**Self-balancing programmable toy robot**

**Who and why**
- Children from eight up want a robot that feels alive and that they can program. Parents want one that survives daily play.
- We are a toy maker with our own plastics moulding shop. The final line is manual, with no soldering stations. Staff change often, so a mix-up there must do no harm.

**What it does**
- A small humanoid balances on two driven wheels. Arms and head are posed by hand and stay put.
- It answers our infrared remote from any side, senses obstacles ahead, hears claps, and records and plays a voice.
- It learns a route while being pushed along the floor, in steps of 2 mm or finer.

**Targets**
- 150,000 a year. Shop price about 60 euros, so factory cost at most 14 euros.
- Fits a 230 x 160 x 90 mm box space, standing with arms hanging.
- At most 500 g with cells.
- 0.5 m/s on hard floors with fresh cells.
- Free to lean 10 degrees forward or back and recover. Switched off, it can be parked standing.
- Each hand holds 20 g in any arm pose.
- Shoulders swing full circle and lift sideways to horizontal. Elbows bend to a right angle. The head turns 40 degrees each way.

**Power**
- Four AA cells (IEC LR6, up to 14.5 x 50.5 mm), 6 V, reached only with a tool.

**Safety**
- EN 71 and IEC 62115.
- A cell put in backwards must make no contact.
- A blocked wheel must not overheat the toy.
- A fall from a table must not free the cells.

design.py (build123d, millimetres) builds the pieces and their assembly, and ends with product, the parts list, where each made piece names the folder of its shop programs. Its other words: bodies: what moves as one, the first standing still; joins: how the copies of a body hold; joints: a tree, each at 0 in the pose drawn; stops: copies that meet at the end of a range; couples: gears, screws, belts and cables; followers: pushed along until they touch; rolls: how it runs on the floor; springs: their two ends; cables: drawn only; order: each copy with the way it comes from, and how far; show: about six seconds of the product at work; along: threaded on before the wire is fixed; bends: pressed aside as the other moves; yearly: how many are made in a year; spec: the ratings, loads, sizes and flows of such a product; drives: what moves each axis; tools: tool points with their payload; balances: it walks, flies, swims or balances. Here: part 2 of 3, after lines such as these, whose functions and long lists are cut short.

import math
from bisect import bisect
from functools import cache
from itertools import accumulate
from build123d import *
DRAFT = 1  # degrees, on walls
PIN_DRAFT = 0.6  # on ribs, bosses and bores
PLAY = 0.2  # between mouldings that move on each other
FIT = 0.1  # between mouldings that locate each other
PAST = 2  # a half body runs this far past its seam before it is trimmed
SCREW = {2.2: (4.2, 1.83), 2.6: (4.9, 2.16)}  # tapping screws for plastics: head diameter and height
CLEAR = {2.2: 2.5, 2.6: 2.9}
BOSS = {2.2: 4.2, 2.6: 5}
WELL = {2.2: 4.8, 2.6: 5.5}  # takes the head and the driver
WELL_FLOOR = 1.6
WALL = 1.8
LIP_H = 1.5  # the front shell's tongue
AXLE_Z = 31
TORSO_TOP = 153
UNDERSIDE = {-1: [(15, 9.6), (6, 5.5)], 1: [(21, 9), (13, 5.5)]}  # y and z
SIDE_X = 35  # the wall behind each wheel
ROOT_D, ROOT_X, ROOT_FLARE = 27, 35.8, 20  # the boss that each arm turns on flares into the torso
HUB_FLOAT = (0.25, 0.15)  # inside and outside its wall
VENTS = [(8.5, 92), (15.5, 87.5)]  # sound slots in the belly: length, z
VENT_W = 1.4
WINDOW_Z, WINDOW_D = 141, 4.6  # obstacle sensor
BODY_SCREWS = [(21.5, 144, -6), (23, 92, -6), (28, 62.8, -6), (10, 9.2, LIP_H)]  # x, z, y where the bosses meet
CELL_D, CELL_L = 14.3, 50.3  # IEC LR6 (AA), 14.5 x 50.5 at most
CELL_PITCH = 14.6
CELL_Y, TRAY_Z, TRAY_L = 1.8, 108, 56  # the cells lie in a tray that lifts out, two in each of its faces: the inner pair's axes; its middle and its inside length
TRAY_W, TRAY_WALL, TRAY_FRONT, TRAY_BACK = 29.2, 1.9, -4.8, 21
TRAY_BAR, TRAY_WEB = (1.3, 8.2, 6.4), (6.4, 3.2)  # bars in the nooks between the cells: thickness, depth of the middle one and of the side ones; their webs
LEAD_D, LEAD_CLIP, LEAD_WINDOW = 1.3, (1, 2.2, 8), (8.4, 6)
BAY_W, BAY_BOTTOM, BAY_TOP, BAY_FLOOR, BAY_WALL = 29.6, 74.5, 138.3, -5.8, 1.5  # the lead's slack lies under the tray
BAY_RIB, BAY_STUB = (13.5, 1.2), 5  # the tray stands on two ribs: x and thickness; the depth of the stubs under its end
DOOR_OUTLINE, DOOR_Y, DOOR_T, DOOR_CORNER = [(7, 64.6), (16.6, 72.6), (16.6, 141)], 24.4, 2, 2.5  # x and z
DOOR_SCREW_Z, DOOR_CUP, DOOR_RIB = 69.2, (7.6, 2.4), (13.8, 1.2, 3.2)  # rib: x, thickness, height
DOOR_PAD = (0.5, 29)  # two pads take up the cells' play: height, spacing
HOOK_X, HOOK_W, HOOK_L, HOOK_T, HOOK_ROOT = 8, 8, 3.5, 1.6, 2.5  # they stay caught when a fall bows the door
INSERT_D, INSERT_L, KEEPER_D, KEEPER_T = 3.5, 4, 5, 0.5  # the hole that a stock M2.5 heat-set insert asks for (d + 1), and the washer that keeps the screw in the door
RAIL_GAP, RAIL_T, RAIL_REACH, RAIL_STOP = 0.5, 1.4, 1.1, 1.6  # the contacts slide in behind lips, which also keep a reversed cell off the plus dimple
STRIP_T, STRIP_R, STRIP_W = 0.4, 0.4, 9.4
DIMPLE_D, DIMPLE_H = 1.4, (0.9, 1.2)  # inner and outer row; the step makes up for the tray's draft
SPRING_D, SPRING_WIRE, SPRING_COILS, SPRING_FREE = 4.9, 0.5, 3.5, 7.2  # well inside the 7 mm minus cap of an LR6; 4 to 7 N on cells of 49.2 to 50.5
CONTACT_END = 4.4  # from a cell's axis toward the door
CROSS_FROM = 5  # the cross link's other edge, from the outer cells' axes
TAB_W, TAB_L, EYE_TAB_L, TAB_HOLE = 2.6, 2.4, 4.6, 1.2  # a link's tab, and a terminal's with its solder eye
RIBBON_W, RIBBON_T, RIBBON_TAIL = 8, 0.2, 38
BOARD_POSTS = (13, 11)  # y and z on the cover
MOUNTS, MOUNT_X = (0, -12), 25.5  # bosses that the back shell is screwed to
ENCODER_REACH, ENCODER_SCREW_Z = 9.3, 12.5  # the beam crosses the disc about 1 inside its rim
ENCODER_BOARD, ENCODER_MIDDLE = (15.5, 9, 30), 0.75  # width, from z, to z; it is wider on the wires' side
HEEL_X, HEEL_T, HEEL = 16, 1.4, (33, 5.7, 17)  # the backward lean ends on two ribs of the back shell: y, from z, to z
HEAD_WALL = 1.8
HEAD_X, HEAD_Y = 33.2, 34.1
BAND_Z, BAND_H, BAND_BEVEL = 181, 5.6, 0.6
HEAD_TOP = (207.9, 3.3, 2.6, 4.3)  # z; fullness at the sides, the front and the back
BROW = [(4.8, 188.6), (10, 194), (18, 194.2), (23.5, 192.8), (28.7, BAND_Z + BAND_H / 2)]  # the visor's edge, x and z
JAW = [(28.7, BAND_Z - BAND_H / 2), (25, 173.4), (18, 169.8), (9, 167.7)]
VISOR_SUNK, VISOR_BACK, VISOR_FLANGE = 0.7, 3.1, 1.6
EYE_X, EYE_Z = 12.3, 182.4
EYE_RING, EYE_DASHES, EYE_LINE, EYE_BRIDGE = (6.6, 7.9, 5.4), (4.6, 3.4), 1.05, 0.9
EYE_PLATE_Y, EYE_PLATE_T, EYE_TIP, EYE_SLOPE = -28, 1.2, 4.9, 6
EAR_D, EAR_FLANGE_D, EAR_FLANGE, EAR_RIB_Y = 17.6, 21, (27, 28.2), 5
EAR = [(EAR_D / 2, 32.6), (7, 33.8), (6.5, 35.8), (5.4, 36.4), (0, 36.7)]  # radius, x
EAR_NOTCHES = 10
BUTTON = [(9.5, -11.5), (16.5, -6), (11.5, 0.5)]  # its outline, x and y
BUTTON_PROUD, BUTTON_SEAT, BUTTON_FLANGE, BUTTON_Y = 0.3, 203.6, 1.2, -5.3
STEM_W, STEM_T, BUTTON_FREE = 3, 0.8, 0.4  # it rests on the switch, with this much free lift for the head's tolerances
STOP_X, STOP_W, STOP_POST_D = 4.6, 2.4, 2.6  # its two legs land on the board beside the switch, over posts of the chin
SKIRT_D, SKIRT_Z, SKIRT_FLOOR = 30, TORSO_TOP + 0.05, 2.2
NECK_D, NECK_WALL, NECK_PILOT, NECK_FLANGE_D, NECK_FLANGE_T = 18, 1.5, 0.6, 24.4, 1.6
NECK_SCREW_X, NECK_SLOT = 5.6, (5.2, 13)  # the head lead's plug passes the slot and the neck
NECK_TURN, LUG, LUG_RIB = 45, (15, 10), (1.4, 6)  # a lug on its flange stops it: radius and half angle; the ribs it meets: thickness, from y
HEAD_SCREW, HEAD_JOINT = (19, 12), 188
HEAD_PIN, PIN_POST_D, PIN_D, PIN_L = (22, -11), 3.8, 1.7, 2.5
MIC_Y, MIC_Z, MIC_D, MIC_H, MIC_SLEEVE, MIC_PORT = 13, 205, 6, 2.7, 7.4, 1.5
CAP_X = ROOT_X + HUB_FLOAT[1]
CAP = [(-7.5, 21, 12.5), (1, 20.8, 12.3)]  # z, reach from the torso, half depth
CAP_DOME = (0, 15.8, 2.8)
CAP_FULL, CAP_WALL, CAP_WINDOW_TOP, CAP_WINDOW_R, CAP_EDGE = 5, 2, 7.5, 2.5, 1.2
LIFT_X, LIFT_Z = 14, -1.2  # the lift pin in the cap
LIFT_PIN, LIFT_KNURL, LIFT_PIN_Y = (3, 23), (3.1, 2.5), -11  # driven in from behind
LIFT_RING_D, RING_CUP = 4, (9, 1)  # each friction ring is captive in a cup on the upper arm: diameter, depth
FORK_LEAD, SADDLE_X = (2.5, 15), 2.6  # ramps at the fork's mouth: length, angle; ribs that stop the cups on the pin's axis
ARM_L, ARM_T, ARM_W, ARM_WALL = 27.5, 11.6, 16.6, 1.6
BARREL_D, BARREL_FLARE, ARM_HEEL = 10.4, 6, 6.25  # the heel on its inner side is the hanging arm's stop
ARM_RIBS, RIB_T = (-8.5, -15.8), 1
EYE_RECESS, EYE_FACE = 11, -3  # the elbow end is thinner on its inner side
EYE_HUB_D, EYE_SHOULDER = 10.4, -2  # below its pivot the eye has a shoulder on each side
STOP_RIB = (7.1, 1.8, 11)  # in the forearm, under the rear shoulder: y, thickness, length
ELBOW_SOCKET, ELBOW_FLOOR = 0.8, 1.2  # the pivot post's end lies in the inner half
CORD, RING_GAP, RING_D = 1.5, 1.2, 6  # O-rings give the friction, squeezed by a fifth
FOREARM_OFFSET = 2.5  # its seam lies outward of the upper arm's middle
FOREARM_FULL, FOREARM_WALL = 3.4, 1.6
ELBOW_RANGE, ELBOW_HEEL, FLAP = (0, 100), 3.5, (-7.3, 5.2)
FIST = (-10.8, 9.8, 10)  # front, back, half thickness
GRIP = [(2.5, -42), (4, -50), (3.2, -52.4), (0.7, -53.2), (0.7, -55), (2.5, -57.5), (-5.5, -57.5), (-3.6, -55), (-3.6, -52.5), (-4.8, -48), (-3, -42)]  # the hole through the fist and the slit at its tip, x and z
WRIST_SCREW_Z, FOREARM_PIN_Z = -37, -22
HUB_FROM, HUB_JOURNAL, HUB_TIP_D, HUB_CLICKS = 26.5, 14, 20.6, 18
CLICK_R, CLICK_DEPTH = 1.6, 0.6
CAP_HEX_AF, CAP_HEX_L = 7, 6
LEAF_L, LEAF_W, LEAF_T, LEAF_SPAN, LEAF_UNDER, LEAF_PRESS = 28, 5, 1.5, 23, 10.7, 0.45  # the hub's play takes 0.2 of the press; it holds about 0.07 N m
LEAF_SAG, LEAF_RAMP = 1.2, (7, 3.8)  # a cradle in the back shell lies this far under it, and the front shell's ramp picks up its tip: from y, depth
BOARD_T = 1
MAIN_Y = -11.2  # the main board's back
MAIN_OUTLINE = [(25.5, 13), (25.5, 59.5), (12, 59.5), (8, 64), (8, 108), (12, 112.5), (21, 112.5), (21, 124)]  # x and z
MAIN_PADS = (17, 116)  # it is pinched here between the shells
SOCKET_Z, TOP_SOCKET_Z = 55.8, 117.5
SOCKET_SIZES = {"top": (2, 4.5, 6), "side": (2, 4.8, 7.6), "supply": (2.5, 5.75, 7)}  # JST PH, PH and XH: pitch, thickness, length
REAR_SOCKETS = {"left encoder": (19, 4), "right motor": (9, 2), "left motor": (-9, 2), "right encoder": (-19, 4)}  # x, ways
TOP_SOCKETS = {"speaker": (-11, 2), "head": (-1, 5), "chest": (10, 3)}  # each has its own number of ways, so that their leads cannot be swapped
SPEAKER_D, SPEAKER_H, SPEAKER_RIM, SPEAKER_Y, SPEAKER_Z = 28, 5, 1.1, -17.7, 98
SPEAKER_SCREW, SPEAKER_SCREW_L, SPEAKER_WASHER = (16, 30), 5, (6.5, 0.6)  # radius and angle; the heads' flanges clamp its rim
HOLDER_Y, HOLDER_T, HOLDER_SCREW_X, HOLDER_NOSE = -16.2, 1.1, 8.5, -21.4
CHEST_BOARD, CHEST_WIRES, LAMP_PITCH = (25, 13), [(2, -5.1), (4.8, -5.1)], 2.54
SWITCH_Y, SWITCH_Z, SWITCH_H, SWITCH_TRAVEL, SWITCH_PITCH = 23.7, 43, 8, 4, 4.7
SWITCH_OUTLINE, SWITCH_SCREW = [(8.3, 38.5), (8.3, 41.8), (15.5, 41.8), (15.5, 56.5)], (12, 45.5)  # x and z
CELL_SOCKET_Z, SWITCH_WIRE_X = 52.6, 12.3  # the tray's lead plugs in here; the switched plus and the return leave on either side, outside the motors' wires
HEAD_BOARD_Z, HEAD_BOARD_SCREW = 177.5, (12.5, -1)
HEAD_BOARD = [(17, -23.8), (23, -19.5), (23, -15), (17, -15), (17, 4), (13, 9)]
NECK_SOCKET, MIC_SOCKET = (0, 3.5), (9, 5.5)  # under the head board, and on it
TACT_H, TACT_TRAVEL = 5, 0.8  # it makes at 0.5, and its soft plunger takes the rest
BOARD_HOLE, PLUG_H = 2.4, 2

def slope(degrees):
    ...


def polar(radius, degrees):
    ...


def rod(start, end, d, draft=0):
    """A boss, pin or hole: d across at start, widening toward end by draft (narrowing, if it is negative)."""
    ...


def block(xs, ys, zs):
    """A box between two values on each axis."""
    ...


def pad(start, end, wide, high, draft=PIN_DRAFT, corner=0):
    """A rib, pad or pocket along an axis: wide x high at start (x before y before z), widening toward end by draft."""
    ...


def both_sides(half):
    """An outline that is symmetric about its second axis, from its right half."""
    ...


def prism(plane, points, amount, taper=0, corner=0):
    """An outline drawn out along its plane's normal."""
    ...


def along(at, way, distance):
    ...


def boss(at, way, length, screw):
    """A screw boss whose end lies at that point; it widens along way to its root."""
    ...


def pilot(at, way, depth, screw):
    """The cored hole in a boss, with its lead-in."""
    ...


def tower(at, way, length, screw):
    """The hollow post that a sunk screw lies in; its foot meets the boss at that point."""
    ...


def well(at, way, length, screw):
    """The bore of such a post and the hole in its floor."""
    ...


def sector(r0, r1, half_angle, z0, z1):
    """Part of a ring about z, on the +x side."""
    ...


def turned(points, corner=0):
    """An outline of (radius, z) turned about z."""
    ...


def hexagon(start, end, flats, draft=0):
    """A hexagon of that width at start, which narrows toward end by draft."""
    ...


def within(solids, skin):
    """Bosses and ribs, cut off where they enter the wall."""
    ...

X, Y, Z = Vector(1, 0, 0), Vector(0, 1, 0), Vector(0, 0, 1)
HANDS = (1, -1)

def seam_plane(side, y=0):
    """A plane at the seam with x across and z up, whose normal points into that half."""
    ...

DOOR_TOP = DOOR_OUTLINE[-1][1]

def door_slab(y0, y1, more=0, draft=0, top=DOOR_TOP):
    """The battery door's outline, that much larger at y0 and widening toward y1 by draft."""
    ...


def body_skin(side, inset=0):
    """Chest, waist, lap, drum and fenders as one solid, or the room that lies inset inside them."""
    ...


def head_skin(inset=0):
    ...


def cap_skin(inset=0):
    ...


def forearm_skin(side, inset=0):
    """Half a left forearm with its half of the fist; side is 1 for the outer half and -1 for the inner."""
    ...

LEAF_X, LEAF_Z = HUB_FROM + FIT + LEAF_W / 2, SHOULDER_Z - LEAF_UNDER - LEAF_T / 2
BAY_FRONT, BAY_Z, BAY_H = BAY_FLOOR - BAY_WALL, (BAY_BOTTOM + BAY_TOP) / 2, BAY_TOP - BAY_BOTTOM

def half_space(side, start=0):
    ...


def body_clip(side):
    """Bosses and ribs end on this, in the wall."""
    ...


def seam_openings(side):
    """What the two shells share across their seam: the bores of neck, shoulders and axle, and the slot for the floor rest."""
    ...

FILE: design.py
def leaf_seats(side):
    """Blocks round the leaf's ends. Behind, a cradle keeps the leaf upright until the front shell comes; in front, a ramp picks up its tip."""
    floor, (start, deep), seats = LEAF_Z - LEAF_T / 2, LEAF_RAMP, []
    for hand in HANDS:
        x = hand * (LEAF_X + 1)
        seats.append(pad((x, side * LEAF_SPAN / 2, LEAF_Z), (x, side * 26, LEAF_Z), LEAF_W + 4.6, LEAF_T + 2.6))
        if side > 0:
            seats.append(pad((x, LIP_H + 0.5, floor - 0.9), (x, 26, floor - 0.9), LEAF_W + 4.2, LEAF_SAG + 1.8))
        else:
            rib = pad((hand * LEAF_X, -start, floor - deep / 2), (hand * LEAF_X, -26, floor - deep / 2), RIB_T, deep + 1.2)
            seats.append(rib.split(Plane((0, -start, floor - deep), z_dir=(0, -deep, start - LEAF_SPAN / 2 - 0.6))))
    return seats


def leaf_pockets(side):
    """The leaf's ends rock in them; ramps lead each end in."""
    mouth, end, floor, roof = LEAF_SPAN / 2, LEAF_L / 2 + FIT, LEAF_Z - LEAF_T / 2, LEAF_Z + LEAF_T / 2 + 0.25
    lead = [(0, floor - LEAF_SAG - 0.1), (mouth - 1.2, floor - LEAF_SAG)] if side > 0 else [(mouth - 0.1, floor - 0.52)]
    section = [(side * y, z) for y, z in (*lead, (mouth + 0.6, floor), (end, floor), (end, roof), (lead[0][0], roof))]
    plan = [(LEAF_W / 2 + FIT + more, side * y) for more, y in ((0, end + 1), (0, mouth + 0.6), *(((0.03, mouth - 1.2), (0.14, -1)) if side > 0 else ((0.7, mouth - 0.2),)))]
    return [prism(Plane.YZ.offset(hand * LEAF_X - LEAF_W), section, 2 * LEAF_W) & prism(Plane((hand * LEAF_X, 0, LEAF_Z - 3)), both_sides(plan), 6) for hand in HANDS]


def wall_depth(side, x, z):
    """How far from the seam the shell's outside lies."""
    return max(side * point.Y for point, _ in body_skin(side).solid().find_intersection_points(Axis((x, 0, z), Y)))


BODY_JOINTS = [(hand * x, y, z) for x, z, y in BODY_SCREWS for hand in HANDS]
SPEAKER_BOSSES = [(hand * polar(*SPEAKER_SCREW)[0], SPEAKER_Y + SPEAKER_RIM - PLAY, SPEAKER_Z + polar(*SPEAKER_SCREW)[1]) for hand in HANDS]
HOLDER_BOSSES = [(hand * HOLDER_SCREW_X, HOLDER_Y, WINDOW_Z) for hand in HANDS]
SWITCH_BOSSES = [(hand * SWITCH_SCREW[0], SWITCH_Y, SWITCH_SCREW[1]) for hand in HANDS]
MOUNT_TOWERS = [(0, MOUNT_X, AXLE_Z + y) for y in MOUNTS]


def make_front_shell():
    seat = (0, SPEAKER_Y, SPEAKER_Z)
    with BuildPart() as shell:
        add(body_skin(-1) & half_space(-1))
        add(body_skin(-1, WALL / 2 + FIT) & half_space(-1, -LIP_H))  # tongue
        add(body_skin(-1, WALL), mode=Mode.SUBTRACT)
        with BuildPart(mode=Mode.PRIVATE) as ring:  # the speaker's seat
            add(rod(along(seat, Y, SPEAKER_RIM - PLAY), along(seat, -Y, 10), SPEAKER_D + 2.8, DRAFT))
            add(rod(along(seat, -Y, 11), along(seat, Y, 2), SPEAKER_D - 2.8, DRAFT), mode=Mode.SUBTRACT)
            add([boss(at, -Y, 10, 2.2) for at in SPEAKER_BOSSES])
        posts = [rod((hand * MAIN_PADS[0], MAIN_Y - BOARD_T, MAIN_PADS[1]), (hand * MAIN_PADS[0], -30, MAIN_PADS[1]), 2.6, PIN_DRAFT) for hand in HANDS]
        bosses = [boss(at, -Y, 25, 2.6) for at in BODY_JOINTS] + [boss(at, -Y, 10, 2.2) for at in HOLDER_BOSSES]
        add(within([ring.part, *posts, *bosses, *leaf_seats(-1)], body_clip(-1)))
        holes = [pilot(at, -Y, at[1] + wall_depth(-1, at[0], at[2] + (2 if at[2] > AXLE_Z else -2)) - 2 if at[2] > AXLE_Z else 7.5, 2.6) for at in BODY_JOINTS]
        holes += [pilot(at, -Y, SPEAKER_SCREW_L + 0.3, 2.2) for at in SPEAKER_BOSSES] + [pilot(at, -Y, 5, 2.2) for at in HOLDER_BOSSES]
        add([*holes, *leaf_pockets(-1)], mode=Mode.SUBTRACT)
        add(rod(seat, along(seat, Y, 2), SPEAKER_D + PLAY), mode=Mode.SUBTRACT)
        add(seam_openings(-1), mode=Mode.SUBTRACT)
        with BuildSketch(Plane.XZ.offset(15)):
            for length, z in VENTS:
                with Locations((0, z)):
                    SlotOverall(length, VENT_W)
            with Locations((0, WINDOW_Z)):
                Circle(WINDOW_D / 2)
        extrude(amount=12, mode=Mode.SUBTRACT)
    return shell.part


def bay(more=0):
    """The room for the cell tray, or the box round it, that much larger."""
    return pad((0, BAY_FLOOR - more, BAY_Z), (0, DOOR_Y + DOOR_T + 1, BAY_Z), BAY_W + 2 * more, BAY_H + 2 * more, corner=0.6 + more)


def bay_ribs():
    """The tray stands on them, and their stubs keep its end off the lead."""
    (x, thick), tray_end = BAY_RIB, TRAY_Z - TRAY_L / 2 - TRAY_WALL - PLAY
    spans = [(TRAY_FRONT, BAY_Z, BAY_H + 1), (TRAY_FRONT + BAY_STUB, (BAY_BOTTOM - 0.5 + tray_end) / 2, tray_end - BAY_BOTTOM + 0.5)]
    return [pad((hand * (x + 0.5), y, z), (hand * (x + 0.5), BAY_FLOOR - 0.5, z), thick + 1, long) for hand in HANDS for y, z, long in spans]


def lead_window():
    z = BAY_BOTTOM + 0.5 + LEAD_WINDOW[1] / 2
    return pad((0, BAY_FRONT - 0.5, z), (0, BAY_FLOOR + 0.5, z), *LEAD_WINDOW, 3, 1.2)


def hook_pockets():
    return [block((hand * HOOK_X - HOOK_W / 2 - PLAY, hand * HOOK_X + HOOK_W / 2 + PLAY), (DOOR_Y - HOOK_T - 0.8, DOOR_Y + 0.5), (BAY_TOP, DOOR_TOP + PLAY)) for hand in HANDS]


def door_recess():
    cup_d, cup_deep = DOOR_CUP
    with BuildPart() as recess:
        add(door_slab(DOOR_Y, DOOR_Y + DOOR_T + 1, PLAY, 3))
        add(rod((0, DOOR_Y - cup_deep, DOOR_SCREW_Z), (0, DOOR_Y + 0.5, DOOR_SCREW_Z), cup_d + 2 * PLAY, 3))
        add(hook_pockets())
    return recess.part


def hook_windows():
    z0, z1 = DOOR_TOP - 0.2, DOOR_TOP + HOOK_L + PLAY
    return [pad((hand * HOOK_X, DOOR_Y, (z0 + z1) / 2), (hand * HOOK_X, DOOR_Y - 8, (z0 + z1) / 2), HOOK_W + 2 * PLAY + 0.2, z1 - z0) for hand in HANDS]


def heels():
    y, low, top = HEEL
    ribs = [pad((hand * HEEL_X, y, (low + top) / 2), (hand * HEEL_X, UNDERSIDE[1][1][0] + 0.3, (low + top) / 2), HEEL_T, top - low) for hand in HANDS]
    return [rib.fillet(1.5, [rib.edges().filter_by(Axis.X).group_by(Axis.Y)[-1].sort_by(Axis.Z)[0]]) for rib in ribs]


def neck_stops():
    """The neck's lug meets them before the head's wires twist."""
    (reach, half), (thick, start) = LUG, LUG_RIB
    x = polar(reach, NECK_TURN + half)[1] + thick / 2 + 0.05
    return [pad((hand * x, start, NECK_FLANGE_Z), (hand * x, 24, NECK_FLANGE_Z), thick, 2 * NECK_FLANGE_T + 1.2) for hand in HANDS]


INSERT_Y = DOOR_Y - DOOR_CUP[1]  # the door's cup bears here


def make_back_shell():
    with BuildPart() as shell:
        add(body_skin(1) & half_space(1))
        add(heels())
        add(body_skin(1, WALL), mode=Mode.SUBTRACT)
        add(body_skin(1, WALL / 2) & half_space(-1, -LIP_H), mode=Mode.SUBTRACT)  # rebate for the tongue
        towers = [tower(at, Y, 45, 2.6) for at in BODY_JOINTS] + [tower(at, Y, 15, 2.2) for at in MOUNT_TOWERS]
        bosses = [boss(at, Y, 15, 2.2) for at in SWITCH_BOSSES]
        bosses += [rod((0, INSERT_Y - deep, DOOR_SCREW_Z), (0, DOOR_Y + DOOR_T, DOOR_SCREW_Z), d, DRAFT) for deep, d in ((BAY_WALL, DOOR_CUP[0] + 2.6), (INSERT_L + 2.2, 2 * INSERT_D))]
        web_z = BAY_BOTTOM - BAY_WALL - 0.8  # ties the insert's boss to the bay
        bosses.append(pad((0, INSERT_Y - INSERT_L - 2, web_z), (0, DOOR_Y + DOOR_T, web_z), 5.6, 2.4))
        x, z = SIDE_X - WALL - 0.5, BODY_SCREWS[2][1]  # webs tie the fenders' posts to the side walls
        bosses += [pad((hand * x, LIP_H + PLAY, z), (hand * x, 30, z), 2.6, 2.4) for hand in HANDS]
        pads = [pad((hand * (MAIN_PADS[0] - 2.2), MAIN_Y, MAIN_PADS[1]), (hand * (MAIN_PADS[0] - 2.2), BAY_FRONT + 0.5, MAIN_PADS[1]), 2.4, 5, DRAFT) for hand in HANDS]
        add(within([bay(BAY_WALL), *towers, *bosses, *leaf_seats(1), *neck_stops()], body_clip(1)) + pads)
        add([bay(), lead_window()], mode=Mode.SUBTRACT)
        add(bay_ribs())
        add(door_recess(), mode=Mode.SUBTRACT)
        add(hook_windows(), mode=Mode.SUBTRACT)
        holes = [well(at, Y, 48, 2.6) for at in BODY_JOINTS] + [well(at, Y, 15, 2.2) for at in MOUNT_TOWERS] + [pilot(at, Y, 7, 2.2) for at in SWITCH_BOSSES]
        add([*holes, *leaf_pockets(1)], mode=Mode.SUBTRACT)
        add(rod((0, INSERT_Y - INSERT_L - 1.2, DOOR_SCREW_Z), (0, DOOR_Y, DOOR_SCREW_Z), INSERT_D - 0.04), mode=Mode.SUBTRACT)
        add(pad((0, SWITCH_Y + 6, SWITCH_Z), (0, 40, SWITCH_Z), SWITCH_TRAVEL + 5, 4, DRAFT, 0.8), mode=Mode.SUBTRACT)
        add(pad((0, SWITCH_Y + SWITCH_H, SWITCH_Z), (0, SWITCH_Y + 1, SWITCH_Z), 12.9, 7.1), mode=Mode.SUBTRACT)  # seat for the switch's frame
        add(seam_openings(1), mode=Mode.SUBTRACT)
    return shell.part


def make_battery_door():
    cup_d, cup_deep = DOOR_CUP
    with BuildPart() as door:
        add(door_slab(DOOR_Y + DOOR_T, DOOR_Y))
        add(rod((0, DOOR_Y - cup_deep, DOOR_SCREW_Z), (0, DOOR_Y, DOOR_SCREW_Z), cup_d, 3))
        for hand in HANDS:
            xs = (hand * HOOK_X - HOOK_W / 2, hand * HOOK_X + HOOK_W / 2)
            add(block(xs, (DOOR_Y - HOOK_T - FIT, DOOR_Y), (DOOR_TOP - HOOK_ROOT, DOOR_TOP)))
            add(block(xs, (DOOR_Y - HOOK_T - FIT, DOOR_Y - FIT), (DOOR_TOP, DOOR_TOP + HOOK_L)))
        add(rod((0, DOOR_Y - 0.5, DOOR_SCREW_Z), (0, DOOR_Y + DOOR_T + 1, DOOR_SCREW_Z), WELL[2.6], DRAFT), mode=Mode.SUBTRACT)
        add(rod((0, INSERT_Y, DOOR_SCREW_Z), (0, DOOR_Y, DOOR_SCREW_Z), CLEAR[2.6]), mode=Mode.SUBTRACT)
        add(rod((0, INSERT_Y, DOOR_SCREW_Z), (0, INSERT_Y + KEEPER_T + FIT, DOOR_SCREW_Z), KEEPER_D + PLAY), mode=Mode.SUBTRACT)
        (x, thick, high), (proud, apart) = DOOR_RIB, DOOR_PAD  # ribs in the nooks beside and between the cells run the bay's length and hold the tray down
        add([pad((k * x, DOOR_Y - high, BAY_Z), (k * x, DOOR_Y, BAY_Z), thick, BAY_H - 1) for k in (-1, 0, 1)])
        add([block((-x, x), (DOOR_Y - proud, DOOR_Y), (TRAY_Z + up * apart / 2 - 1, TRAY_Z + up * apart / 2 + 1)) for up in HANDS])
    return door.part


# ================================================================ cell tray
TRAY_Y = CELL_Y + CELL_PITCH / 2  # between the two pairs


def tray_bar(xs, zs, front, back):
    """A bar or wall of the tray, drafted to the front and to the back from the tray's middle."""
    with BuildPart() as bar:
        for y in (front, back):
            less = 2 * abs(y - TRAY_Y) * slope(PIN_DRAFT)
            add(pad((sum(xs) / 2, y, sum(zs) / 2), (sum(xs) / 2, TRAY_Y, sum(zs) / 2), abs(xs[1] - xs[0]) - less, abs(zs[1] - zs[0]) - less))
    return bar.part


def tray_slot(x, end, wide, deep, start):
    """A slot along the top (1) or bottom (-1) wall, from y = start to the tray's back."""
    z = TRAY_Z + end * (TRAY_L / 2 + (start - TRAY_FRONT) * slope(PIN_DRAFT) - deep / 2)
    return pad((x, start, z), (x, TRAY_BACK + 1, z), wide, deep)


def contact_slots():
    """The contacts' seats behind the lips, and the gaps between the lips."""
    wide, deep, stop = STRIP_W + PLAY, RAIL_GAP + RAIL_T + 0.2, TRAY_FRONT + RAIL_STOP
    slots = [tray_slot(hand * CELL_PITCH / 2, end, *size) for hand in HANDS for end in HANDS for size in ((wide, RAIL_GAP, stop), (wide - 2 * RAIL_REACH, deep, TRAY_FRONT - 1))]
    return slots + [tray_slot(0, -1, CELL_PITCH, deep, CELL_Y + CROSS_Y - PLAY), tray_slot(0, -1, TAB_W + PLAY, RAIL_GAP, TRAY_Y - 1), tray_slot(0, -1, TAB_W + PLAY, deep, TRAY_Y + TRAY_BAR[0] / 2)]


def make_cell_tray():
    """Two end walls on three bars. Each pair of cells goes in from its own face, so that no spring stands in a cell's way."""
    half, lips, outer = TRAY_W / 2, TRAY_L / 2 - RAIL_GAP - RAIL_T, TRAY_L / 2 + TRAY_WALL
    (thick, middle, side), (rib, high, long) = TRAY_BAR, LEAD_CLIP
    zs, web = (TRAY_Z - lips - 0.5, TRAY_Z + lips + 0.5), (TRAY_Y - thick / 2, TRAY_Y + thick / 2)
    with BuildPart() as tray:
        add([tray_bar((-half, half), (TRAY_Z + end * lips, TRAY_Z + end * outer), TRAY_FRONT, TRAY_BACK) for end in HANDS])
        add(tray_bar((-thick / 2, thick / 2), (TRAY_Z - lips + 0.5, zs[1]), TRAY_Y - middle / 2, TRAY_Y + middle / 2))
        add(tray_bar((-TRAY_WEB[0] / 2, TRAY_WEB[0] / 2), zs, *web))
        for hand in HANDS:
            add(tray_bar((hand * (half - thick), hand * half), zs, TRAY_Y - side / 2, TRAY_Y + side / 2))
            add(tray_bar((hand * (half - TRAY_WEB[1]), hand * (half - thick / 2)), zs, *web))
            for x in (hand * CELL_PITCH / 2 + way * (LEAD_D + rib + 0.2) / 2 for way in HANDS):
                z = TRAY_Z - outer - high / 2 + 0.3
                add(pad((x, TRAY_Y - long, z), (x, TRAY_Y, z), rib, high))
        add(contact_slots(), mode=Mode.SUBTRACT)
        z = TRAY_Z - TRAY_L / 2 + RAIL_T / 2 + 0.25  # the cross link's leg runs on under the middle bar
        add(pad((0, web[0], z), (0, TRAY_FRONT - 1, z), TAB_W + PLAY, RAIL_GAP + RAIL_T + 0.4), mode=Mode.SUBTRACT)
    return tray.part


# ================================================================ battery contacts, flat in x and y about an inner cell's axis
TAB_ROOT, TAB_BEND = TRAY_FRONT + RAIL_STOP - CELL_Y, TRAY_FRONT - CELL_Y
BEND_L = math.pi / 2 * (STRIP_R + STRIP_T / 2)  # what the bend takes of a tab
TAB_EYE = (0, TAB_BEND - EYE_TAB_L + TAB_W / 2)
BENT_EYE = (0, TAB_BEND - STRIP_R - STRIP_T / 2, TAB_W / 2 - STRIP_R - EYE_TAB_L + BEND_L)
CROSS_X, CROSS_Y = (CELL_PITCH + STRIP_W) / 2, CELL_PITCH - CROSS_FROM


def strip_outline(tab, root, half, end):
    return both_sides([(TAB_W / 2, TAB_BEND - tab), (TAB_W / 2, root), (half, root), (half, end)])


# outline; the dimples' x, y and height (a dimple meets a cell's plus, or centres the spring at its minus); solder eyes
LINK = (strip_outline(TAB_L, TAB_ROOT, STRIP_W / 2, CELL_PITCH + CONTACT_END), [(0, row * CELL_PITCH, DIMPLE_H[row]) for row in (0, 1)], [])
CROSS = (strip_outline(TAB_L, CROSS_Y, CROSS_X, CELL_PITCH + CONTACT_END), [(hand * CELL_PITCH / 2, CELL_PITCH, DIMPLE_H[1]) for hand in HANDS], [])
TERMINAL = (strip_outline(EYE_TAB_L, TAB_ROOT, STRIP_W / 2, CONTACT_END), [(0, 0, DIMPLE_H[0])], [TAB_EYE])
SPRING_L = round(TRAY_L + 2 * (CELL_Y - TRAY_FRONT) * slope(PIN_DRAFT) - 2 * STRIP_T - DIMPLE_H[0] - CELL_L, 2)


def contact_blank(outline, dimples, eyes):
    with BuildPart() as strip:
        with BuildSketch():
            with BuildLine():
                Polyline(*outline, close=True)
            make_face()
            for eye in eyes:
                with Locations(eye):
                    Circle(TAB_HOLE / 2, mode=Mode.SUBTRACT)
        extrude(amount=STRIP_T, dir=Z)
        for x, y, high in dimples:
            for z, mode in ((STRIP_T, Mode.ADD), (0, Mode.SUBTRACT)):
                add(rod((x, y, z + high), (x, y, z), DIMPLE_D, 45), mode=mode)
    return strip.part


def contact(outline, dimples, eyes):
    """As fitted, with its tab bent over the edge of the tray's wall."""
    with BuildPart() as strip:
        add(contact_blank(outline, dimples, eyes))
        split(bisect_by=Plane.XZ.offset(-TAB_BEND), keep=Keep.BOTTOM)
        revolve(strip.faces().sort_by(Axis.Y)[0], Axis((0, TAB_BEND, -STRIP_R), X), 90)
        extrude(strip.faces().sort_by(Axis.Z)[0], amount=TAB_BEND - outline[0][1] - BEND_L, dir=-Z)
        if eyes:
            add(rod(along(BENT_EYE, -Y, STRIP_T), along(BENT_EYE, Y, STRIP_T), TAB_HOLE), mode=Mode.SUBTRACT)
    return strip.part


def make_cell_link():
    return contact(*LINK)


def make_cross_link():
    return contact(*CROSS)


def make_cell_terminal():
    return contact(*TERMINAL)


def make_cell_spring():
    with BuildPart() as spring:
        with BuildSketch():
            Circle(SPRING_D / 2)
            Circle(SPRING_D / 2 - SPRING_WIRE, mode=Mode.SUBTRACT)
        extrude(amount=SPRING_L)
    return spring.part


def make_pull_ribbon():
    """Glued to the tray's top wall; its tail lies over an outer cell, where it shows when the door is off."""
    wall, cell = TRAY_L / 2 + TRAY_WALL, CELL_Y + CELL_PITCH + CELL_D / 2
    edge, shoulder = wall - (TRAY_BACK - TRAY_Y) * slope(PIN_DRAFT), TRAY_L / 2 - 2.5
    under = [(TRAY_Y, wall), (TRAY_BACK, edge), (cell, shoulder), (cell, shoulder - RIBBON_TAIL)]
    over = [(y + RIBBON_T * dy, z + RIBBON_T * dz) for (y, z), (dy, dz) in zip(under, ((0, 1), (0.6, 1), (1, 0.25), (1, 0)))]
    return prism(Plane.YZ.offset(-RIBBON_W / 2), under + over[::-1], RIBBON_W)


def make_sensor_holder():
    """A black tube that keeps the infrared lamp's light out of the body. Its nose fills the chest's window."""
    nose = HOLDER_Y - HOLDER_NOSE
    with BuildPart() as holder:
        with BuildSketch():
            SlotCenterToCenter(2 * HOLDER_SCREW_X, 8)
            with GridLocations(2 * HOLDER_SCREW_X, 0, 2, 1):
                Circle(CLEAR[2.2] / 2, mode=Mode.SUBTRACT)
        extrude(amount=-HOLDER_T)
        add(rod((0, 0, nose), (0, 0, 0), WINDOW_D - 0.25, PIN_DRAFT))
        add(rod((0, 0, 2.6), (0, 0, 0), 5.8, DRAFT))
        add(rod((0, 0, 3.8), (0, 0, -HOLDER_T), 3.1, PIN_DRAFT), mode=Mode.SUBTRACT)
        add(rod((0, 0, 3), (0, 0, nose + 1), 2.5), mode=Mode.SUBTRACT)
        add(rod((0, 0, PLAY), (0, 0, -HOLDER_T), 4), mode=Mode.SUBTRACT)  # the lamp's flange
    return holder.part


# ================================================================ head
HEAD_JOINTS = [(hand * HEAD_SCREW[0], HEAD_SCREW[1], HEAD_JOINT) for hand in HANDS]
HEAD_PINS = [(hand * HEAD_PIN[0], HEAD_PIN[1], HEAD_JOINT) for hand in HANDS]
HEAD_POSTS = [(hand * HEAD_BOARD_SCREW[0], HEAD_BOARD_SCREW[1], HEAD_BOARD_Z) for hand in HANDS]
BUTTON_STOPS = [(hand * STOP_X, BUTTON_Y) for hand in HANDS]
NECK_TOP = SKIRT_Z + NECK_PILOT
NECK_FLANGE_Z = TORSO_TOP - WALL - RING_GAP - FIT


def band(side, more=0, draft=0):
    """The gap between crown and chin, drawn out to the front (-1) or the back (1)."""
    edge = [(45, BAND_Z + BAND_H / 2), (45, BAND_Z - BAND_H / 2)]
    with BuildPart() as gap:
        with BuildSketch(seam_plane(side)) as outline:
            with BuildLine():
                Polyline(*both_sides(BROW + edge + JAW if side < 0 else edge), close=True)
            make_face()
            if side < 0:
                fillet([v for v in outline.vertices() if abs(v.X) < JAW[0][0] - 1 and v.Y < BAND_Z] + [v for v in outline.vertices() if 15 < abs(v.X) < 25 and v.Y > BAND_Z], 7)
                fillet([v for v in outline.vertices() if abs(v.X) < 11 and v.Y > BAND_Z], 2.5)
            if more:
                offset(amount=more, kind=Kind.INTERSECTION)
        extrude(amount=HEAD_Y + 5, dir=Y * side, taper=draft)
    return gap.part


def ear_bores():
    return [rod((hand * EAR_FLANGE[1], 0, BAND_Z), (hand * 40, 0, BAND_Z), EAR_D + FIT) for hand in HANDS]


def ear_ribs(up):
    """Ribs whose notches hold the ears' flanges."""
    ribs = [pad((hand * (EAR_FLANGE[0] + 2), y, BAND_Z + up * 7.2), (hand * (EAR_FLANGE[0] + 2), y, BAND_Z + up * 27), 10.8, RIB_T) for hand in HANDS for y in (-EAR_RIB_Y, EAR_RIB_Y)]
    notches = [rod((hand * (EAR_FLANGE[0] - 0.05), 0, BAND_Z), (hand * (EAR_FLANGE[1] + 0.05), 0, BAND_Z), EAR_FLANGE_D + FIT) for hand in HANDS]
    return [rib.cut(*notches) for rib in ribs]


def head_half(up):
    """The bare shell above or below the band."""
    with BuildPart() as shell:
        add(head_skin().split(Plane((0, 0, BAND_Z), z_dir=Z * up)))
        if up < 0:
            add(rod((0, 0, SKIRT_Z), (0, 0, SKIRT_Z + 7), SKIRT_D, DRAFT))
            add(rod((0, 0, SKIRT_Z + SKIRT_FLOOR), (0, 0, SKIRT_Z + 10), SKIRT_D - 2 * HEAD_WALL, DRAFT), mode=Mode.SUBTRACT)
        add(head_skin(HEAD_WALL), mode=Mode.SUBTRACT)
        add([band(-1), band(1)], mode=Mode.SUBTRACT)
        outside = shell.faces().sort_by(SortBy.AREA)[-1]
        chamfer(outside.edges().filter_by(lambda edge: JAW[-1][1] - 1 < edge.center().Z < BROW[2][1] + 1), BAND_BEVEL)  # round visor and band
    return shell.part


def button_outline(z0, z1, more=0, draft=0):
    with BuildPart() as solid:
        with BuildSketch(Plane.XY.offset(z0)) as outline:
            with BuildLine():
                Polyline(*both_sides(BUTTON), close=True)
            make_face()
            fillet(outline.vertices(), 3)
            if more:
                offset(amount=more)
        extrude(amount=z1 - z0, dir=Z, taper=draft)
    return solid.part


def make_crown():
    mic = (0, MIC_Y, MIC_Z)
    with BuildPart() as crown:
        add(head_half(1))
        inside = [boss(at, Z, 22, 2.6) for at in HEAD_JOINTS] + [rod(at, along(at, Z, 22), PIN_POST_D, PIN_DRAFT) for at in HEAD_PINS]
        inside += [button_outline(BUTTON_SEAT, HEAD_TOP[0] + 1, 1.6), rod(along(mic, -Z, MIC_H + 0.5), along(mic, Z, 5), MIC_SLEEVE + 2.4, DRAFT)]
        add(within(inside + ear_ribs(1), head_skin(VISOR_SUNK)))
        add([rod(at, along(at, -Z, PIN_L), PIN_D, -DRAFT) for at in HEAD_PINS])
        add([pilot(at, Z, 15, 2.6) for at in HEAD_JOINTS], mode=Mode.SUBTRACT)
        add(rod(mic, along(mic, -Z, 5), MIC_SLEEVE - 0.1), mode=Mode.SUBTRACT)
        add(rod(along(mic, -Z, 1), along(mic, Z, 5), MIC_PORT), mode=Mode.SUBTRACT)
        add(button_outline(BUTTON_SEAT - 1, HEAD_TOP[0] + 1, 0.3, DRAFT), mode=Mode.SUBTRACT)
        add(ear_bores(), mode=Mode.SUBTRACT)
    return crown.part

def make_chin():
    clip = head_skin(VISOR_SUNK).fuse(rod((0, 0, SKIRT_Z + 1.2), (0, 0, SKIRT_Z + 9), SKIRT_D - HEAD_WALL))
    with BuildPart() as chin:
        add(head_half(-1))
        inside = [tower(at, -Z, 34, 2.6) for at in HEAD_JOINTS] + [rod(at, along(at, -Z, 34), PIN_POST_D, PIN_DRAFT) for at in HEAD_PINS] + [boss(at, -Z, 26, 2.2) for at in HEAD_POSTS]
        inside += [rod((x, y, HEAD_BOARD_Z), (x, y, SKIRT_Z), STOP_POST_D, PIN_DRAFT) for x, y in BUTTON_STOPS]
        add(within(inside + ear_ribs(-1), clip))
        holes = [well(at, -Z, 36, 2.6) for at in HEAD_JOINTS] + [pilot(at, -Z, 14, 2.2) for at in HEAD_POSTS]
        holes += [rod(along(at, Z, 0.1), along(at, -Z, 3 * PIN_L), PIN_D + PLAY, -PIN_DRAFT) for at in HEAD_PINS]
        add(holes + ear_bores(), mode=Mode.SUBTRACT)
        add(rod((0, 0, NECK_TOP), (0, 0, SKIRT_Z - 0.5), NECK_D + FIT), mode=Mode.SUBTRACT)
        add([rod((hand * NECK_SCREW_X, 0, SKIRT_Z), (hand * NECK_SCREW_X, 0, SKIRT_Z + 4), CLEAR[2.2]) for hand in HANDS], mode=Mode.SUBTRACT)
        add(pad((0, 0, SKIRT_Z), (0, 0, SKIRT_Z + 4), *NECK_SLOT, 3, 1), mode=Mode.SUBTRACT)
    return chin.part


def eye_lines(less):
    """The ring and the six dashes of an eye."""
    (half, a, b), (c, d) = EYE_RING, EYE_DASHES
    with BuildSketch() as hole:
        Ellipse(a - EYE_LINE - 0.2 + less, b - EYE_LINE + less)
        Rectangle(2 * (half - EYE_LINE + less), 20, mode=Mode.INTERSECT)
    with BuildSketch() as dashes:
        Ellipse(c - less, d - less)
        Ellipse(c - EYE_LINE + less, d - EYE_LINE + less, mode=Mode.SUBTRACT)
        for turn in (0, 55, -55):
            Rectangle(2 * c + 1, EYE_BRIDGE + 2 * less, rotation=turn, mode=Mode.SUBTRACT)
    with BuildSketch() as lines:
        Ellipse(a - less, b - less)
        Rectangle(2 * (half - less), 20, mode=Mode.INTERSECT)
        add(hole.sketch, mode=Mode.SUBTRACT)
        Rectangle(EYE_BRIDGE + 2 * less, 20, mode=Mode.SUBTRACT)
        add(dashes.sketch)
    return lines.faces()


def eye_ribs(less):
    """Those lines drawn out along z, with draft."""
    high = EYE_TIP + 1.5
    tips = eye_lines(less + high * slope(PIN_DRAFT))
    return [Solid.make_loft([root.outer_wire(), Pos(0, 0, high) * tips.sort_by(lambda f: (f.center() - root.center()).length)[0].outer_wire()], ruled=True) for root in eye_lines(less)]


def eye_place(hand):
    return Location(Plane((hand * EYE_X, EYE_PLATE_Y, EYE_Z), x_dir=X * hand, z_dir=-Y))


def band_piece(side):
    flange = band(side, VISOR_FLANGE, PIN_DRAFT)
    if side < 0:  # it stops short of the temples, where it would run out to a feather edge
        flange &= pad((0, -40, BAND_Z), (0, 0, BAND_Z), 2 * BROW[3][0] - 2, 40) + block((-40, 40), (-40, 0), (BAND_Z - BAND_H / 2 + 1, BAND_Z + BAND_H / 2 - 1))
    with BuildPart() as piece:
        add(head_skin(VISOR_SUNK) & band(side, -0.05, PIN_DRAFT))
        add(head_skin(HEAD_WALL + FIT) & flange)  # flange behind crown and chin
        add(head_skin(VISOR_BACK), mode=Mode.SUBTRACT)
        add(pad((-40, 0, BAND_Z), (40, 0, BAND_Z), EAR_D + 2 * FIT, 2 * EAR_D, 0), mode=Mode.SUBTRACT)  # its square ends slide down past the ears, which then locate it
    return piece.part


def make_visor():
    with BuildPart() as visor:
        add(band_piece(-1))
        add([eye_place(hand) * rib for hand in HANDS for rib in eye_ribs(-0.07)], mode=Mode.SUBTRACT)
    return visor.part


def make_rear_band():
    return band_piece(1)


def make_eye_diffuser():
    """Milky plate behind the visor; its ribs carry the lamps' light out through the visor's slots."""
    with BuildPart() as diffuser:
        add(eye_ribs(-0.04))
        split(bisect_by=Plane((0, 0, EYE_TIP), z_dir=(slope(EYE_SLOPE), 0, 1)), keep=Keep.BOTTOM)
        with BuildSketch():
            RectangleRounded(2 * EYE_RING[0] + 1.6, 2 * EYE_RING[2] + 1.6, 4)
        extrude(amount=-EYE_PLATE_T)
    return diffuser.part


def make_ear():
    (x0, x1), rim, wall = EAR_FLANGE, EAR_FLANGE_D / 2, 1.5  # the flange's rim is bevelled to find its notches
    with BuildPart() as ear:
        add(turned([(0, x0), (rim - 0.8, x0), (rim, x0 + 0.3), (rim, x1 - 0.3), (rim - 0.8, x1), (EAR_D / 2 + 0.04, x1), *EAR]))
        add(turned([(0, x0), (EAR_D / 2 - wall + 0.1, x0), (EAR[0][0] - wall, EAR[0][1] - 1), (EAR[1][0] - wall - 0.5, EAR[1][1] - 1), (EAR[2][0] - wall - 0.4, EAR[3][1] - wall), (0, EAR[4][1] - wall)]), mode=Mode.SUBTRACT)
        with BuildSketch(Plane.XY.offset(EAR[1][1] + FIT)):
            with PolarLocations(EAR[1][0] + 0.1, EAR_NOTCHES):
                Circle(0.8)
        extrude(amount=4, mode=Mode.SUBTRACT)
    return ear.part


TACT_Z = HEAD_BOARD_Z + BOARD_T


def make_head_button():
    low = BUTTON_SEAT - BUTTON_FREE - BUTTON_FLANGE
    with BuildPart() as button:
        add(button_outline(low, HEAD_TOP[0] + 1, 0.1, DRAFT) & head_skin(-BUTTON_PROUD))
        add(button_outline(low, low + BUTTON_FLANGE, 1.3))  # flange
        add(button_outline(low, HEAD_TOP[0] - 1.8, -1.2, DRAFT), mode=Mode.SUBTRACT)
        for wide, deep in ((2 * STOP_X, STEM_T), (STEM_T, STEM_W)):  # the stem is a cross of thin ribs
            add(pad((0, BUTTON_Y, TACT_Z + TACT_H), (0, BUTTON_Y, HEAD_TOP[0] - 1.5), wide, deep))
        for x, y in BUTTON_STOPS:  # legs that take a hard push off the switch
            add(pad((x, y, TACT_Z + TACT_TRAVEL), (x, y, HEAD_TOP[0] - 1.5), RIB_T, STOP_W))
    return button.part


def make_neck():
    low = NECK_FLANGE_Z - NECK_FLANGE_T
    with BuildPart() as neck:
        add(turned([(NECK_D / 2 - NECK_WALL + 0.1, low), (NECK_FLANGE_D / 2, low), (NECK_FLANGE_D / 2, NECK_FLANGE_Z), (NECK_D / 2 + 0.03, NECK_FLANGE_Z), (NECK_D / 2 - 0.02, NECK_TOP - 0.3), (NECK_D / 2 - 0.3, NECK_TOP), (NECK_D / 2 - NECK_WALL, NECK_TOP)]))
        add(Rot(0, 0, 90) * sector(NECK_FLANGE_D / 2 - 1, *LUG, low, NECK_FLANGE_Z))
        for hand in HANDS:
            add(rod((hand * NECK_SCREW_X, 0, low), (hand * NECK_SCREW_X, 0, NECK_TOP), BOSS[2.2] + 0.3, PIN_DRAFT))
            add(pilot((hand * NECK_SCREW_X, 0, NECK_TOP), -Z, 8, 2.2), mode=Mode.SUBTRACT)
    return neck.part


# ================================================================ arms, drawn hanging, with +x outward
CHEEK = ARM_W / 2 + RING_GAP  # inner faces of the cap's cheeks
CUP_RIM = ARM_W / 2 + RING_CUP[1]


def cap_window():
    low, half = CAP[0][0] - 6, ARM_W / 2 + PLAY
    return prism(Plane.YZ.offset(LIFT_X), both_sides([(half, CAP_WINDOW_TOP), (half + (CAP_WINDOW_TOP - low) * slope(PIN_DRAFT), low)]), 14, corner=CAP_WINDOW_R)


def cap_pin_hole():
    r, mouth = LIFT_PIN[0] / 2 + 0.01, CAP[1][2] - 0.6
    return Location(Plane((LIFT_X, 0, LIFT_Z), z_dir=Y)) * turned([(0, LIFT_PIN_Y), (r, LIFT_PIN_Y), (r, mouth), (r + 0.5, mouth + 1), (r + 0.5, 30), (0, 30)])


def fork_mouth():
    """Ramps that squeeze the friction rings as the arm goes in."""
    long, angle = FORK_LEAD
    return pad((LIFT_X, 0, CAP[0][0] + long), (LIFT_X, 0, CAP[0][0] - 1), LIFT_RING_D + 2 * CORD, 2 * CHEEK - 0.1, angle)


@cache
def make_left_shoulder_cap():
    low, stop = CAP[0][0] - 3, LIFT_X - BARREL_D / 2 - 0.3
    with BuildPart() as room:
        add(cap_skin(CAP_WALL) & pad((10, 0, CAP_DOME[1]), (10, 0, low), 30, 2 * CHEEK - 0.35))
        add(pad((LIFT_X, 0, LIFT_Z + 4.8), (LIFT_X, 0, low), 9.4, 2 * CHEEK - 0.1))  # for the friction rings
        add(fork_mouth())
        for x in (LIFT_X - SADDLE_X, LIFT_X + SADDLE_X):  # ribs that stop the cups on the pin's axis
            for y in (CHEEK, -CHEEK):
                add(pad((x, y, LIFT_Z), (x, y, CAP_DOME[1]), RIB_T, 2 * RING_CUP[1] - 0.4) - rod((LIFT_X, -2 * CHEEK, LIFT_Z), (LIFT_X, 2 * CHEEK, LIFT_Z), RING_CUP[0] + PLAY), mode=Mode.SUBTRACT)
        add(cap_window())
        for y in (1.2 - ARM_W / 2, ARM_W / 2 - 1.2):  # ribs that stop the hanging arm
            add(pad((stop / 2, y, low), (stop / 2, y, CAP_DOME[1]), stop, ARM_WALL), mode=Mode.SUBTRACT)
    with BuildPart() as cap:
        add(cap_skin())
        add(room.part, mode=Mode.SUBTRACT)
        add(hexagon((0, 0, 0), (-CAP_HEX_L, 0, 0), CAP_HEX_AF, PIN_DRAFT))  # keys the hub
        add(pilot((-CAP_HEX_L, 0, 0), X, CAP_HEX_L + 1, 2.6), mode=Mode.SUBTRACT)
        add(cap_pin_hole(), mode=Mode.SUBTRACT)  # from behind
    return cap.part


def mirrored(left):
    with BuildPart() as right:
        add(left)
        mirror(about=Plane.YZ, mode=Mode.REPLACE)
    return right.part


def make_right_shoulder_cap():
    return mirrored(make_left_shoulder_cap())


HUB_FLANGE_END = ROOT_X - WALL - HUB_FLOAT[0]
HUB_SEAT = CAP_X - CAP_HEX_L - 1.8  # the screw's head bears here


def make_shoulder_hub():  # about z, which counts from the robot's middle
    with BuildPart() as hub:
        with BuildSketch(Plane.XY.offset(HUB_FROM)):
            Circle(HUB_TIP_D / 2)
            with PolarLocations(HUB_TIP_D / 2 - CLICK_DEPTH + CLICK_R, HUB_CLICKS, -90):
                Circle(CLICK_R, mode=Mode.SUBTRACT)
        extrude(amount=HUB_FLANGE_END - HUB_FROM)
        add(rod((0, 0, CAP_X), (0, 0, HUB_FLANGE_END), HUB_JOURNAL))
        add(turned([(0, HUB_FROM), (8.2, HUB_FROM), (8.1, HUB_FLANGE_END - 1.6), (5.4, HUB_FLANGE_END - 1.6), (5.3, HUB_SEAT), (0, HUB_SEAT)]), mode=Mode.SUBTRACT)
        add(hexagon((0, 0, CAP_X), (0, 0, CAP_X - CAP_HEX_L), CAP_HEX_AF + 0.06, PIN_DRAFT), mode=Mode.SUBTRACT)
        Hole(CLEAR[2.6] / 2)
    return hub.part


def make_detent_leaf():  # its nose clicks into the hub's notches
    nose_r = CLICK_R - FIT
    nose = LEAF_UNDER + LEAF_T / 2 - HUB_TIP_D / 2 + CLICK_DEPTH + LEAF_PRESS - nose_r
    with BuildPart() as leaf:
        with BuildSketch(Plane.YZ):
            with Locations((0, nose)):
                Circle(nose_r)
            split(bisect_by=Plane.XZ, keep=Keep.BOTTOM)
            RectangleRounded(LEAF_L, LEAF_T, 0.6)
        extrude(amount=LEAF_W / 2, both=True)
    return leaf.part


def arm_outline(inset):
    """The upper arm from the side, or its pocket."""
    with BuildSketch(Plane.YZ) as outline:
        with Locations((0, -ARM_L)):
            Circle(ARM_W / 2 - inset)
            Rectangle(ARM_W - 2 * inset, ARM_L + BARREL_D, align=(Align.CENTER, Align.MIN))
    return outline.sketch


def arm_profile(inset=0, open_side=False):
    """The upper arm from the front: barrel, flare, shank and the thinner eye."""
    r, t, step, end = BARREL_D / 2 - inset, ARM_T / 2 - inset, EYE_RECESS - ARM_L, -ARM_L - ARM_W
    inner = [(-ARM_T, end), (-ARM_T, r + 0.2), (0, r)] if open_side else [(EYE_FACE, end), (EYE_FACE, step), (-t, ARM_RIBS[0]), (-ARM_HEEL, -BARREL_FLARE), (-r, 0)]
    with BuildPart() as solid:
        with BuildSketch(Plane.XZ):
            with BuildLine():
                Polyline((r, 0), (t, -BARREL_FLARE), (t, end), *inner)
                RadiusArc(inner[-1], (r, 0), r) if open_side else ThreePointArc((-r, 0), (0, r), (r, 0))
            make_face()
        extrude(amount=ARM_W, both=True)
    return solid.part


def arm_pocket(wall):
    with BuildPart() as pocket:
        extrude(Pos(-ARM_T, 0, 0) * arm_outline(wall - 0.1), amount=2 * ARM_T, dir=X, taper=PIN_DRAFT)
        add(arm_profile(wall, True), mode=Mode.INTERSECT)
    return pocket.part


def eye_notch():
    """What is cut from the eye to leave its hub and its two shoulders."""
    top = EYE_SHOULDER - ARM_L
    with BuildPart() as notch:
        for end in (X * ARM_T, X * -ARM_T):
            add(pad((0, 0, top - ARM_W / 2), along(end, Z, top - ARM_W / 2), 2 * ARM_W, ARM_W) - rod(-Z * ARM_L, along(end, -Z, ARM_L), EYE_HUB_D, -PIN_DRAFT))
    return notch.part


def ring_cup(side):
    """The room for a friction ring, which grips its rim, and the lead-in of the pin's bore."""
    floor, bore, r = ARM_W / 2, (LIFT_PIN[0] + FIT) / 2, LIFT_RING_D / 2 + CORD - 0.03
    return Location(Plane((0, 0, 0), z_dir=Y * side)) * turned([(0, floor - 0.3), (bore, floor - 0.3), (bore + 0.3, floor), (r, floor), (r, 4 * CHEEK), (0, 4 * CHEEK)])


def make_upper_arm():
    eye = (0, 0, -ARM_L)
    with BuildPart() as pocket:
        add(arm_pocket(ARM_WALL))
        ribs = [pad((-ARM_T, 0, z), (ARM_T, 0, z), ARM_W, RIB_T - 0.1) for z in ARM_RIBS] + [pad((-ARM_T, 0, -ARM_L / 2 + 4), (ARM_T, 0, -ARM_L / 2 + 4), RIB_T - 0.1, ARM_L + 8)]
        floor = Z * (EYE_SHOULDER + ARM_WALL - ARM_L - ARM_W / 2 - FIT)
        add([*ribs, rod(along(eye, -X, ARM_T), along(eye, X, ARM_T), RING_D + 3, PIN_DRAFT), pad(floor - X * ARM_T, floor + X * ARM_T, 2 * ARM_W, ARM_W)], mode=Mode.SUBTRACT)
    with BuildPart() as arm:
        extrude(arm_outline(0), amount=ARM_T / 2, dir=X, taper=DRAFT)
        fillet(arm.faces().sort_by(Axis.X)[-1].edges().filter_by(lambda e: e.center().Z < BARREL_D - 1), 1.8)
        extrude(arm_outline(0), amount=ARM_T / 2 + 1, dir=-X, taper=DRAFT)
        add(arm_profile(), mode=Mode.INTERSECT)
        add(rod(Y * -CUP_RIM, Y * CUP_RIM, RING_CUP[0]))  # cups for the friction rings
        add([pocket.part, eye_notch()], mode=Mode.SUBTRACT)
        add(rod((0, -CHEEK, 0), (0, CHEEK, 0), LIFT_PIN[0] + FIT), mode=Mode.SUBTRACT)
        add([ring_cup(side) for side in HANDS], mode=Mode.SUBTRACT)
        add(rod(along(eye, X, ARM_T / 2 + 0.1), along(eye, -X, ARM_T), RING_D + PLAY, PIN_DRAFT), mode=Mode.SUBTRACT)
    return arm.part


EYE_OUTER, EYE_INNER = ARM_T / 2 - FOREARM_OFFSET, EYE_FACE - FOREARM_OFFSET  # the upper arm's eye, from the forearm's seam
ELBOW_JOINT, WRIST_JOINT = (EYE_INNER - ELBOW_SOCKET, 0, 0), (0, 0, WRIST_SCREW_Z)
ELBOW_WELL = along(ELBOW_JOINT, X, WELL_FLOOR - ELBOW_FLOOR)


def elbow_gap(side):
    """Where the upper arm swings. Its front edge stops the bent elbow."""
    edge, heel, turn = ARM_W / 2 + 0.05, ARM_W / 2 + 2 * PLAY, ELBOW_RANGE[1]
    corner, away = Vector(polar(edge, 180 + turn)), Vector(polar(30, 90 + turn))
    with BuildSketch(Plane.YZ.offset(-side * PAST)) as swept:
        with BuildLine():
            Polyline((heel, 0), (heel, ELBOW_HEEL), (30, ELBOW_HEEL), (30, 30), (-40, 30), corner + away, corner, (0, 0), close=True)
        make_face()
    with BuildSketch(Plane.YZ.offset(-side * PAST)) as flap:
        with Locations(FLAP):
            RectangleRounded(30, 30, 6, align=(Align.MIN, Align.MAX))
        Circle(EYE_RECESS - PLAY, mode=Mode.INTERSECT)
    deep = PAST + (EYE_OUTER if side > 0 else -EYE_INNER) + PLAY
    with BuildPart() as gap:
        extrude(swept.sketch, amount=deep, dir=X * side)
        add(rod(X * -side * PAST, X * side * (deep - PAST), 2 * heel - 0.02))
        if side < 0:
            extrude(swept.sketch - flap.sketch, amount=20, dir=-X)
    return gap.part


def grip():
    return prism(Plane.XZ.offset(-20), GRIP, 40, corner=1)


def forearm_half(side):
    with BuildPart() as shell:
        add(forearm_skin(side).split(Plane((0, 0, 0), z_dir=X * side)))
        add(forearm_skin(side, FOREARM_WALL), mode=Mode.SUBTRACT)
        add([elbow_gap(side), grip()], mode=Mode.SUBTRACT)
    return shell.part


def forearm_clip(side):
    return forearm_skin(side, FOREARM_WALL / 2).fuse(block((-side * 0.3, -side * 30), (-40, 40), (-80, 30)))


def stop_rib(side):
    """The straight arm's shoulder bears on its end."""
    y, thick, long = STOP_RIB
    z = EYE_SHOULDER - long / 2 - 0.06
    return pad((side * FIT, y, z), (side * FIST[2], y, z), thick, long)


@cache
def make_left_outer_forearm():
    pin, seat = (0, 0, FOREARM_PIN_Z), (EYE_OUTER + RING_GAP, 0, 0)
    with BuildPart() as half:
        add(forearm_half(1))
        posts = [rod(ELBOW_JOINT, along(seat, X, 1), RING_D - PLAY, PIN_DRAFT), rod(seat, along(seat, X, 8), RING_D + 2 * CORD + PLAY, DRAFT)]
        posts += [boss(WRIST_JOINT, X, 12, 2.2), rod(pin, along(pin, X, 12), PIN_POST_D, PIN_DRAFT), stop_rib(1)]
        add(within(posts, forearm_clip(1)))
        add(rod(pin, along(pin, -X, PIN_L), PIN_D, -DRAFT))
        add([pilot(ELBOW_JOINT, X, 14, 2.2), pilot(WRIST_JOINT, X, 5.6, 2.2)], mode=Mode.SUBTRACT)
    return half.part


@cache
def make_left_inner_forearm():
    pin = (0, 0, FOREARM_PIN_Z)
    with BuildPart() as half:
        add(forearm_half(-1))
        posts = [rod(X * EYE_INNER, X * (EYE_INNER - 8), RING_D + 2 * CORD - 0.6, DRAFT), tower(WRIST_JOINT, -X, 12, 2.2), rod(pin, along(pin, -X, 12), PIN_POST_D, PIN_DRAFT), stop_rib(-1)]
        add(within(posts, forearm_clip(-1)))
        add(rod(ELBOW_JOINT, along(ELBOW_JOINT, X, 1), RING_D, 3), mode=Mode.SUBTRACT)
        add([well(ELBOW_WELL, -X, 12, 2.2), well(WRIST_JOINT, -X, 14, 2.2), rod(along(pin, X, 0.1), along(pin, -X, 3 * PIN_L), PIN_D + PLAY, -PIN_DRAFT)], mode=Mode.SUBTRACT)
    return half.part


def make_right_outer_forearm():
    return mirrored(make_left_outer_forearm())


def make_right_inner_forearm():
    return mirrored(make_left_inner_forearm())


# ================================================================ circuit boards, bare, with their parts toward +z
MAIN_SCREWS = [(hand * BOARD_POSTS[1], AXLE_Z + up * BOARD_POSTS[0]) for hand in HANDS for up in HANDS]
SWITCH_PINS = [(k * SWITCH_PITCH, SWITCH_Z) for k in (-1, 0, 1)]
LAMP_PINS = [(hand * LAMP_PITCH / 2, 0) for hand in HANDS]


def pin_row(ways, kind="top"):
    return [SOCKET_SIZES[kind][0] * (k - (ways - 1) / 2) for k in range(ways)]


def board(half_outline, screws, *pins, middle=0):
    """Its outline is symmetric about x = middle; pins are (places, hole)."""
    with BuildPart() as bare:
        with BuildSketch() as outline:
            with BuildLine():
                Polyline(*((middle + x, y) for x, y in both_sides(half_outline)), close=True)
            make_face()
            fillet(outline.vertices(), 1)
            for spots, d in ((screws, BOARD_HOLE), *pins):
                with Locations(*spots):
                    Circle(d / 2, mode=Mode.SUBTRACT)
        extrude(amount=BOARD_T, dir=Z)
    return bare.part


ENCODER_OUTLINE = [(ENCODER_BOARD[0] / 2, z) for z in ENCODER_BOARD[1:]]
CHEST_OUTLINE = [(CHEST_BOARD[0] / 2, up * CHEST_BOARD[1] / 2) for up in HANDS]


def make_main_board():
    pins = [(x + step, z) for row, z in ((REAR_SOCKETS, SOCKET_Z), (TOP_SOCKETS, TOP_SOCKET_Z)) for x, ways in row.values() for step in pin_row(ways)]
    return board(MAIN_OUTLINE, MAIN_SCREWS, (pins, 0.75), ([(x, SOCKET_Z) for x in pin_row(2, "supply")], 1))


def make_head_board():
    return board(HEAD_BOARD, [(x, y) for x, y, _ in HEAD_POSTS], ([(x + step, y) for (x, y), ways in ((NECK_SOCKET, 5), (MIC_SOCKET, 2)) for step in pin_row(ways)], 0.75))


def make_encoder_board():
    return board(ENCODER_OUTLINE, [(0, ENCODER_SCREW_Z)], middle=ENCODER_MIDDLE)


def make_switch_board():
    return board(SWITCH_OUTLINE, [(x, z) for x, _, z in SWITCH_BOSSES], (SWITCH_PINS, 1.6), ([(x, CELL_SOCKET_Z) for x in pin_row(4, "supply")], 1))


def make_chest_board():
    return board(CHEST_OUTLINE, [(x, 0) for x, _, _ in HOLDER_BOSSES], (LAMP_PINS, 0.9))


# ================================================================ bought parts
TOP, BOTTOM = (Align.CENTER, Align.CENTER, Align.MAX), (Align.CENTER, Align.CENTER, Align.MIN)


def pan_screw(d, length, head, high, tip):
    """Its head bears on z = 0; tip is the radius and the length of its point."""
    with BuildPart() as screw:
        with BuildSketch(Plane.XZ):
            with BuildLine():
                Polyline((0.33 * head, high), (0, high), (0, -length), (tip[0], -length), (d / 2, tip[1] - length), (d / 2, 0), (head / 2, 0), (head / 2, high / 2))
                RadiusArc((head / 2, high / 2), (0.33 * head, high), -high / 1.6)
            make_face()
        revolve(axis=Axis.Z)
        with Locations(Pos(0, 0, high), Pos(0, 0, high) * Rot(0, 0, 90)):  # cross recess
            Box(head / 2, d / 4, high * 0.6, align=TOP, mode=Mode.SUBTRACT)
    return screw.part


def make_tapping_screw(d, length):
    return pan_screw(d, length, *SCREW[d], (0.1 * d, 0.8 * d))


def make_door_screw():
    return pan_screw(2.5, 6, 5, 2.1, (0.95, 0.3))


def make_speaker_screw():
    with BuildPart() as screw:
        add(make_tapping_screw(2.2, SPEAKER_SCREW_L))
        Cylinder(SPEAKER_WASHER[0] / 2, SPEAKER_WASHER[1], align=BOTTOM)
    return screw.part


def make_door_insert():
    with BuildPart() as insert:
        Cylinder(INSERT_D / 2, INSERT_L, align=TOP)
        Hole(1.25)
    return insert.part
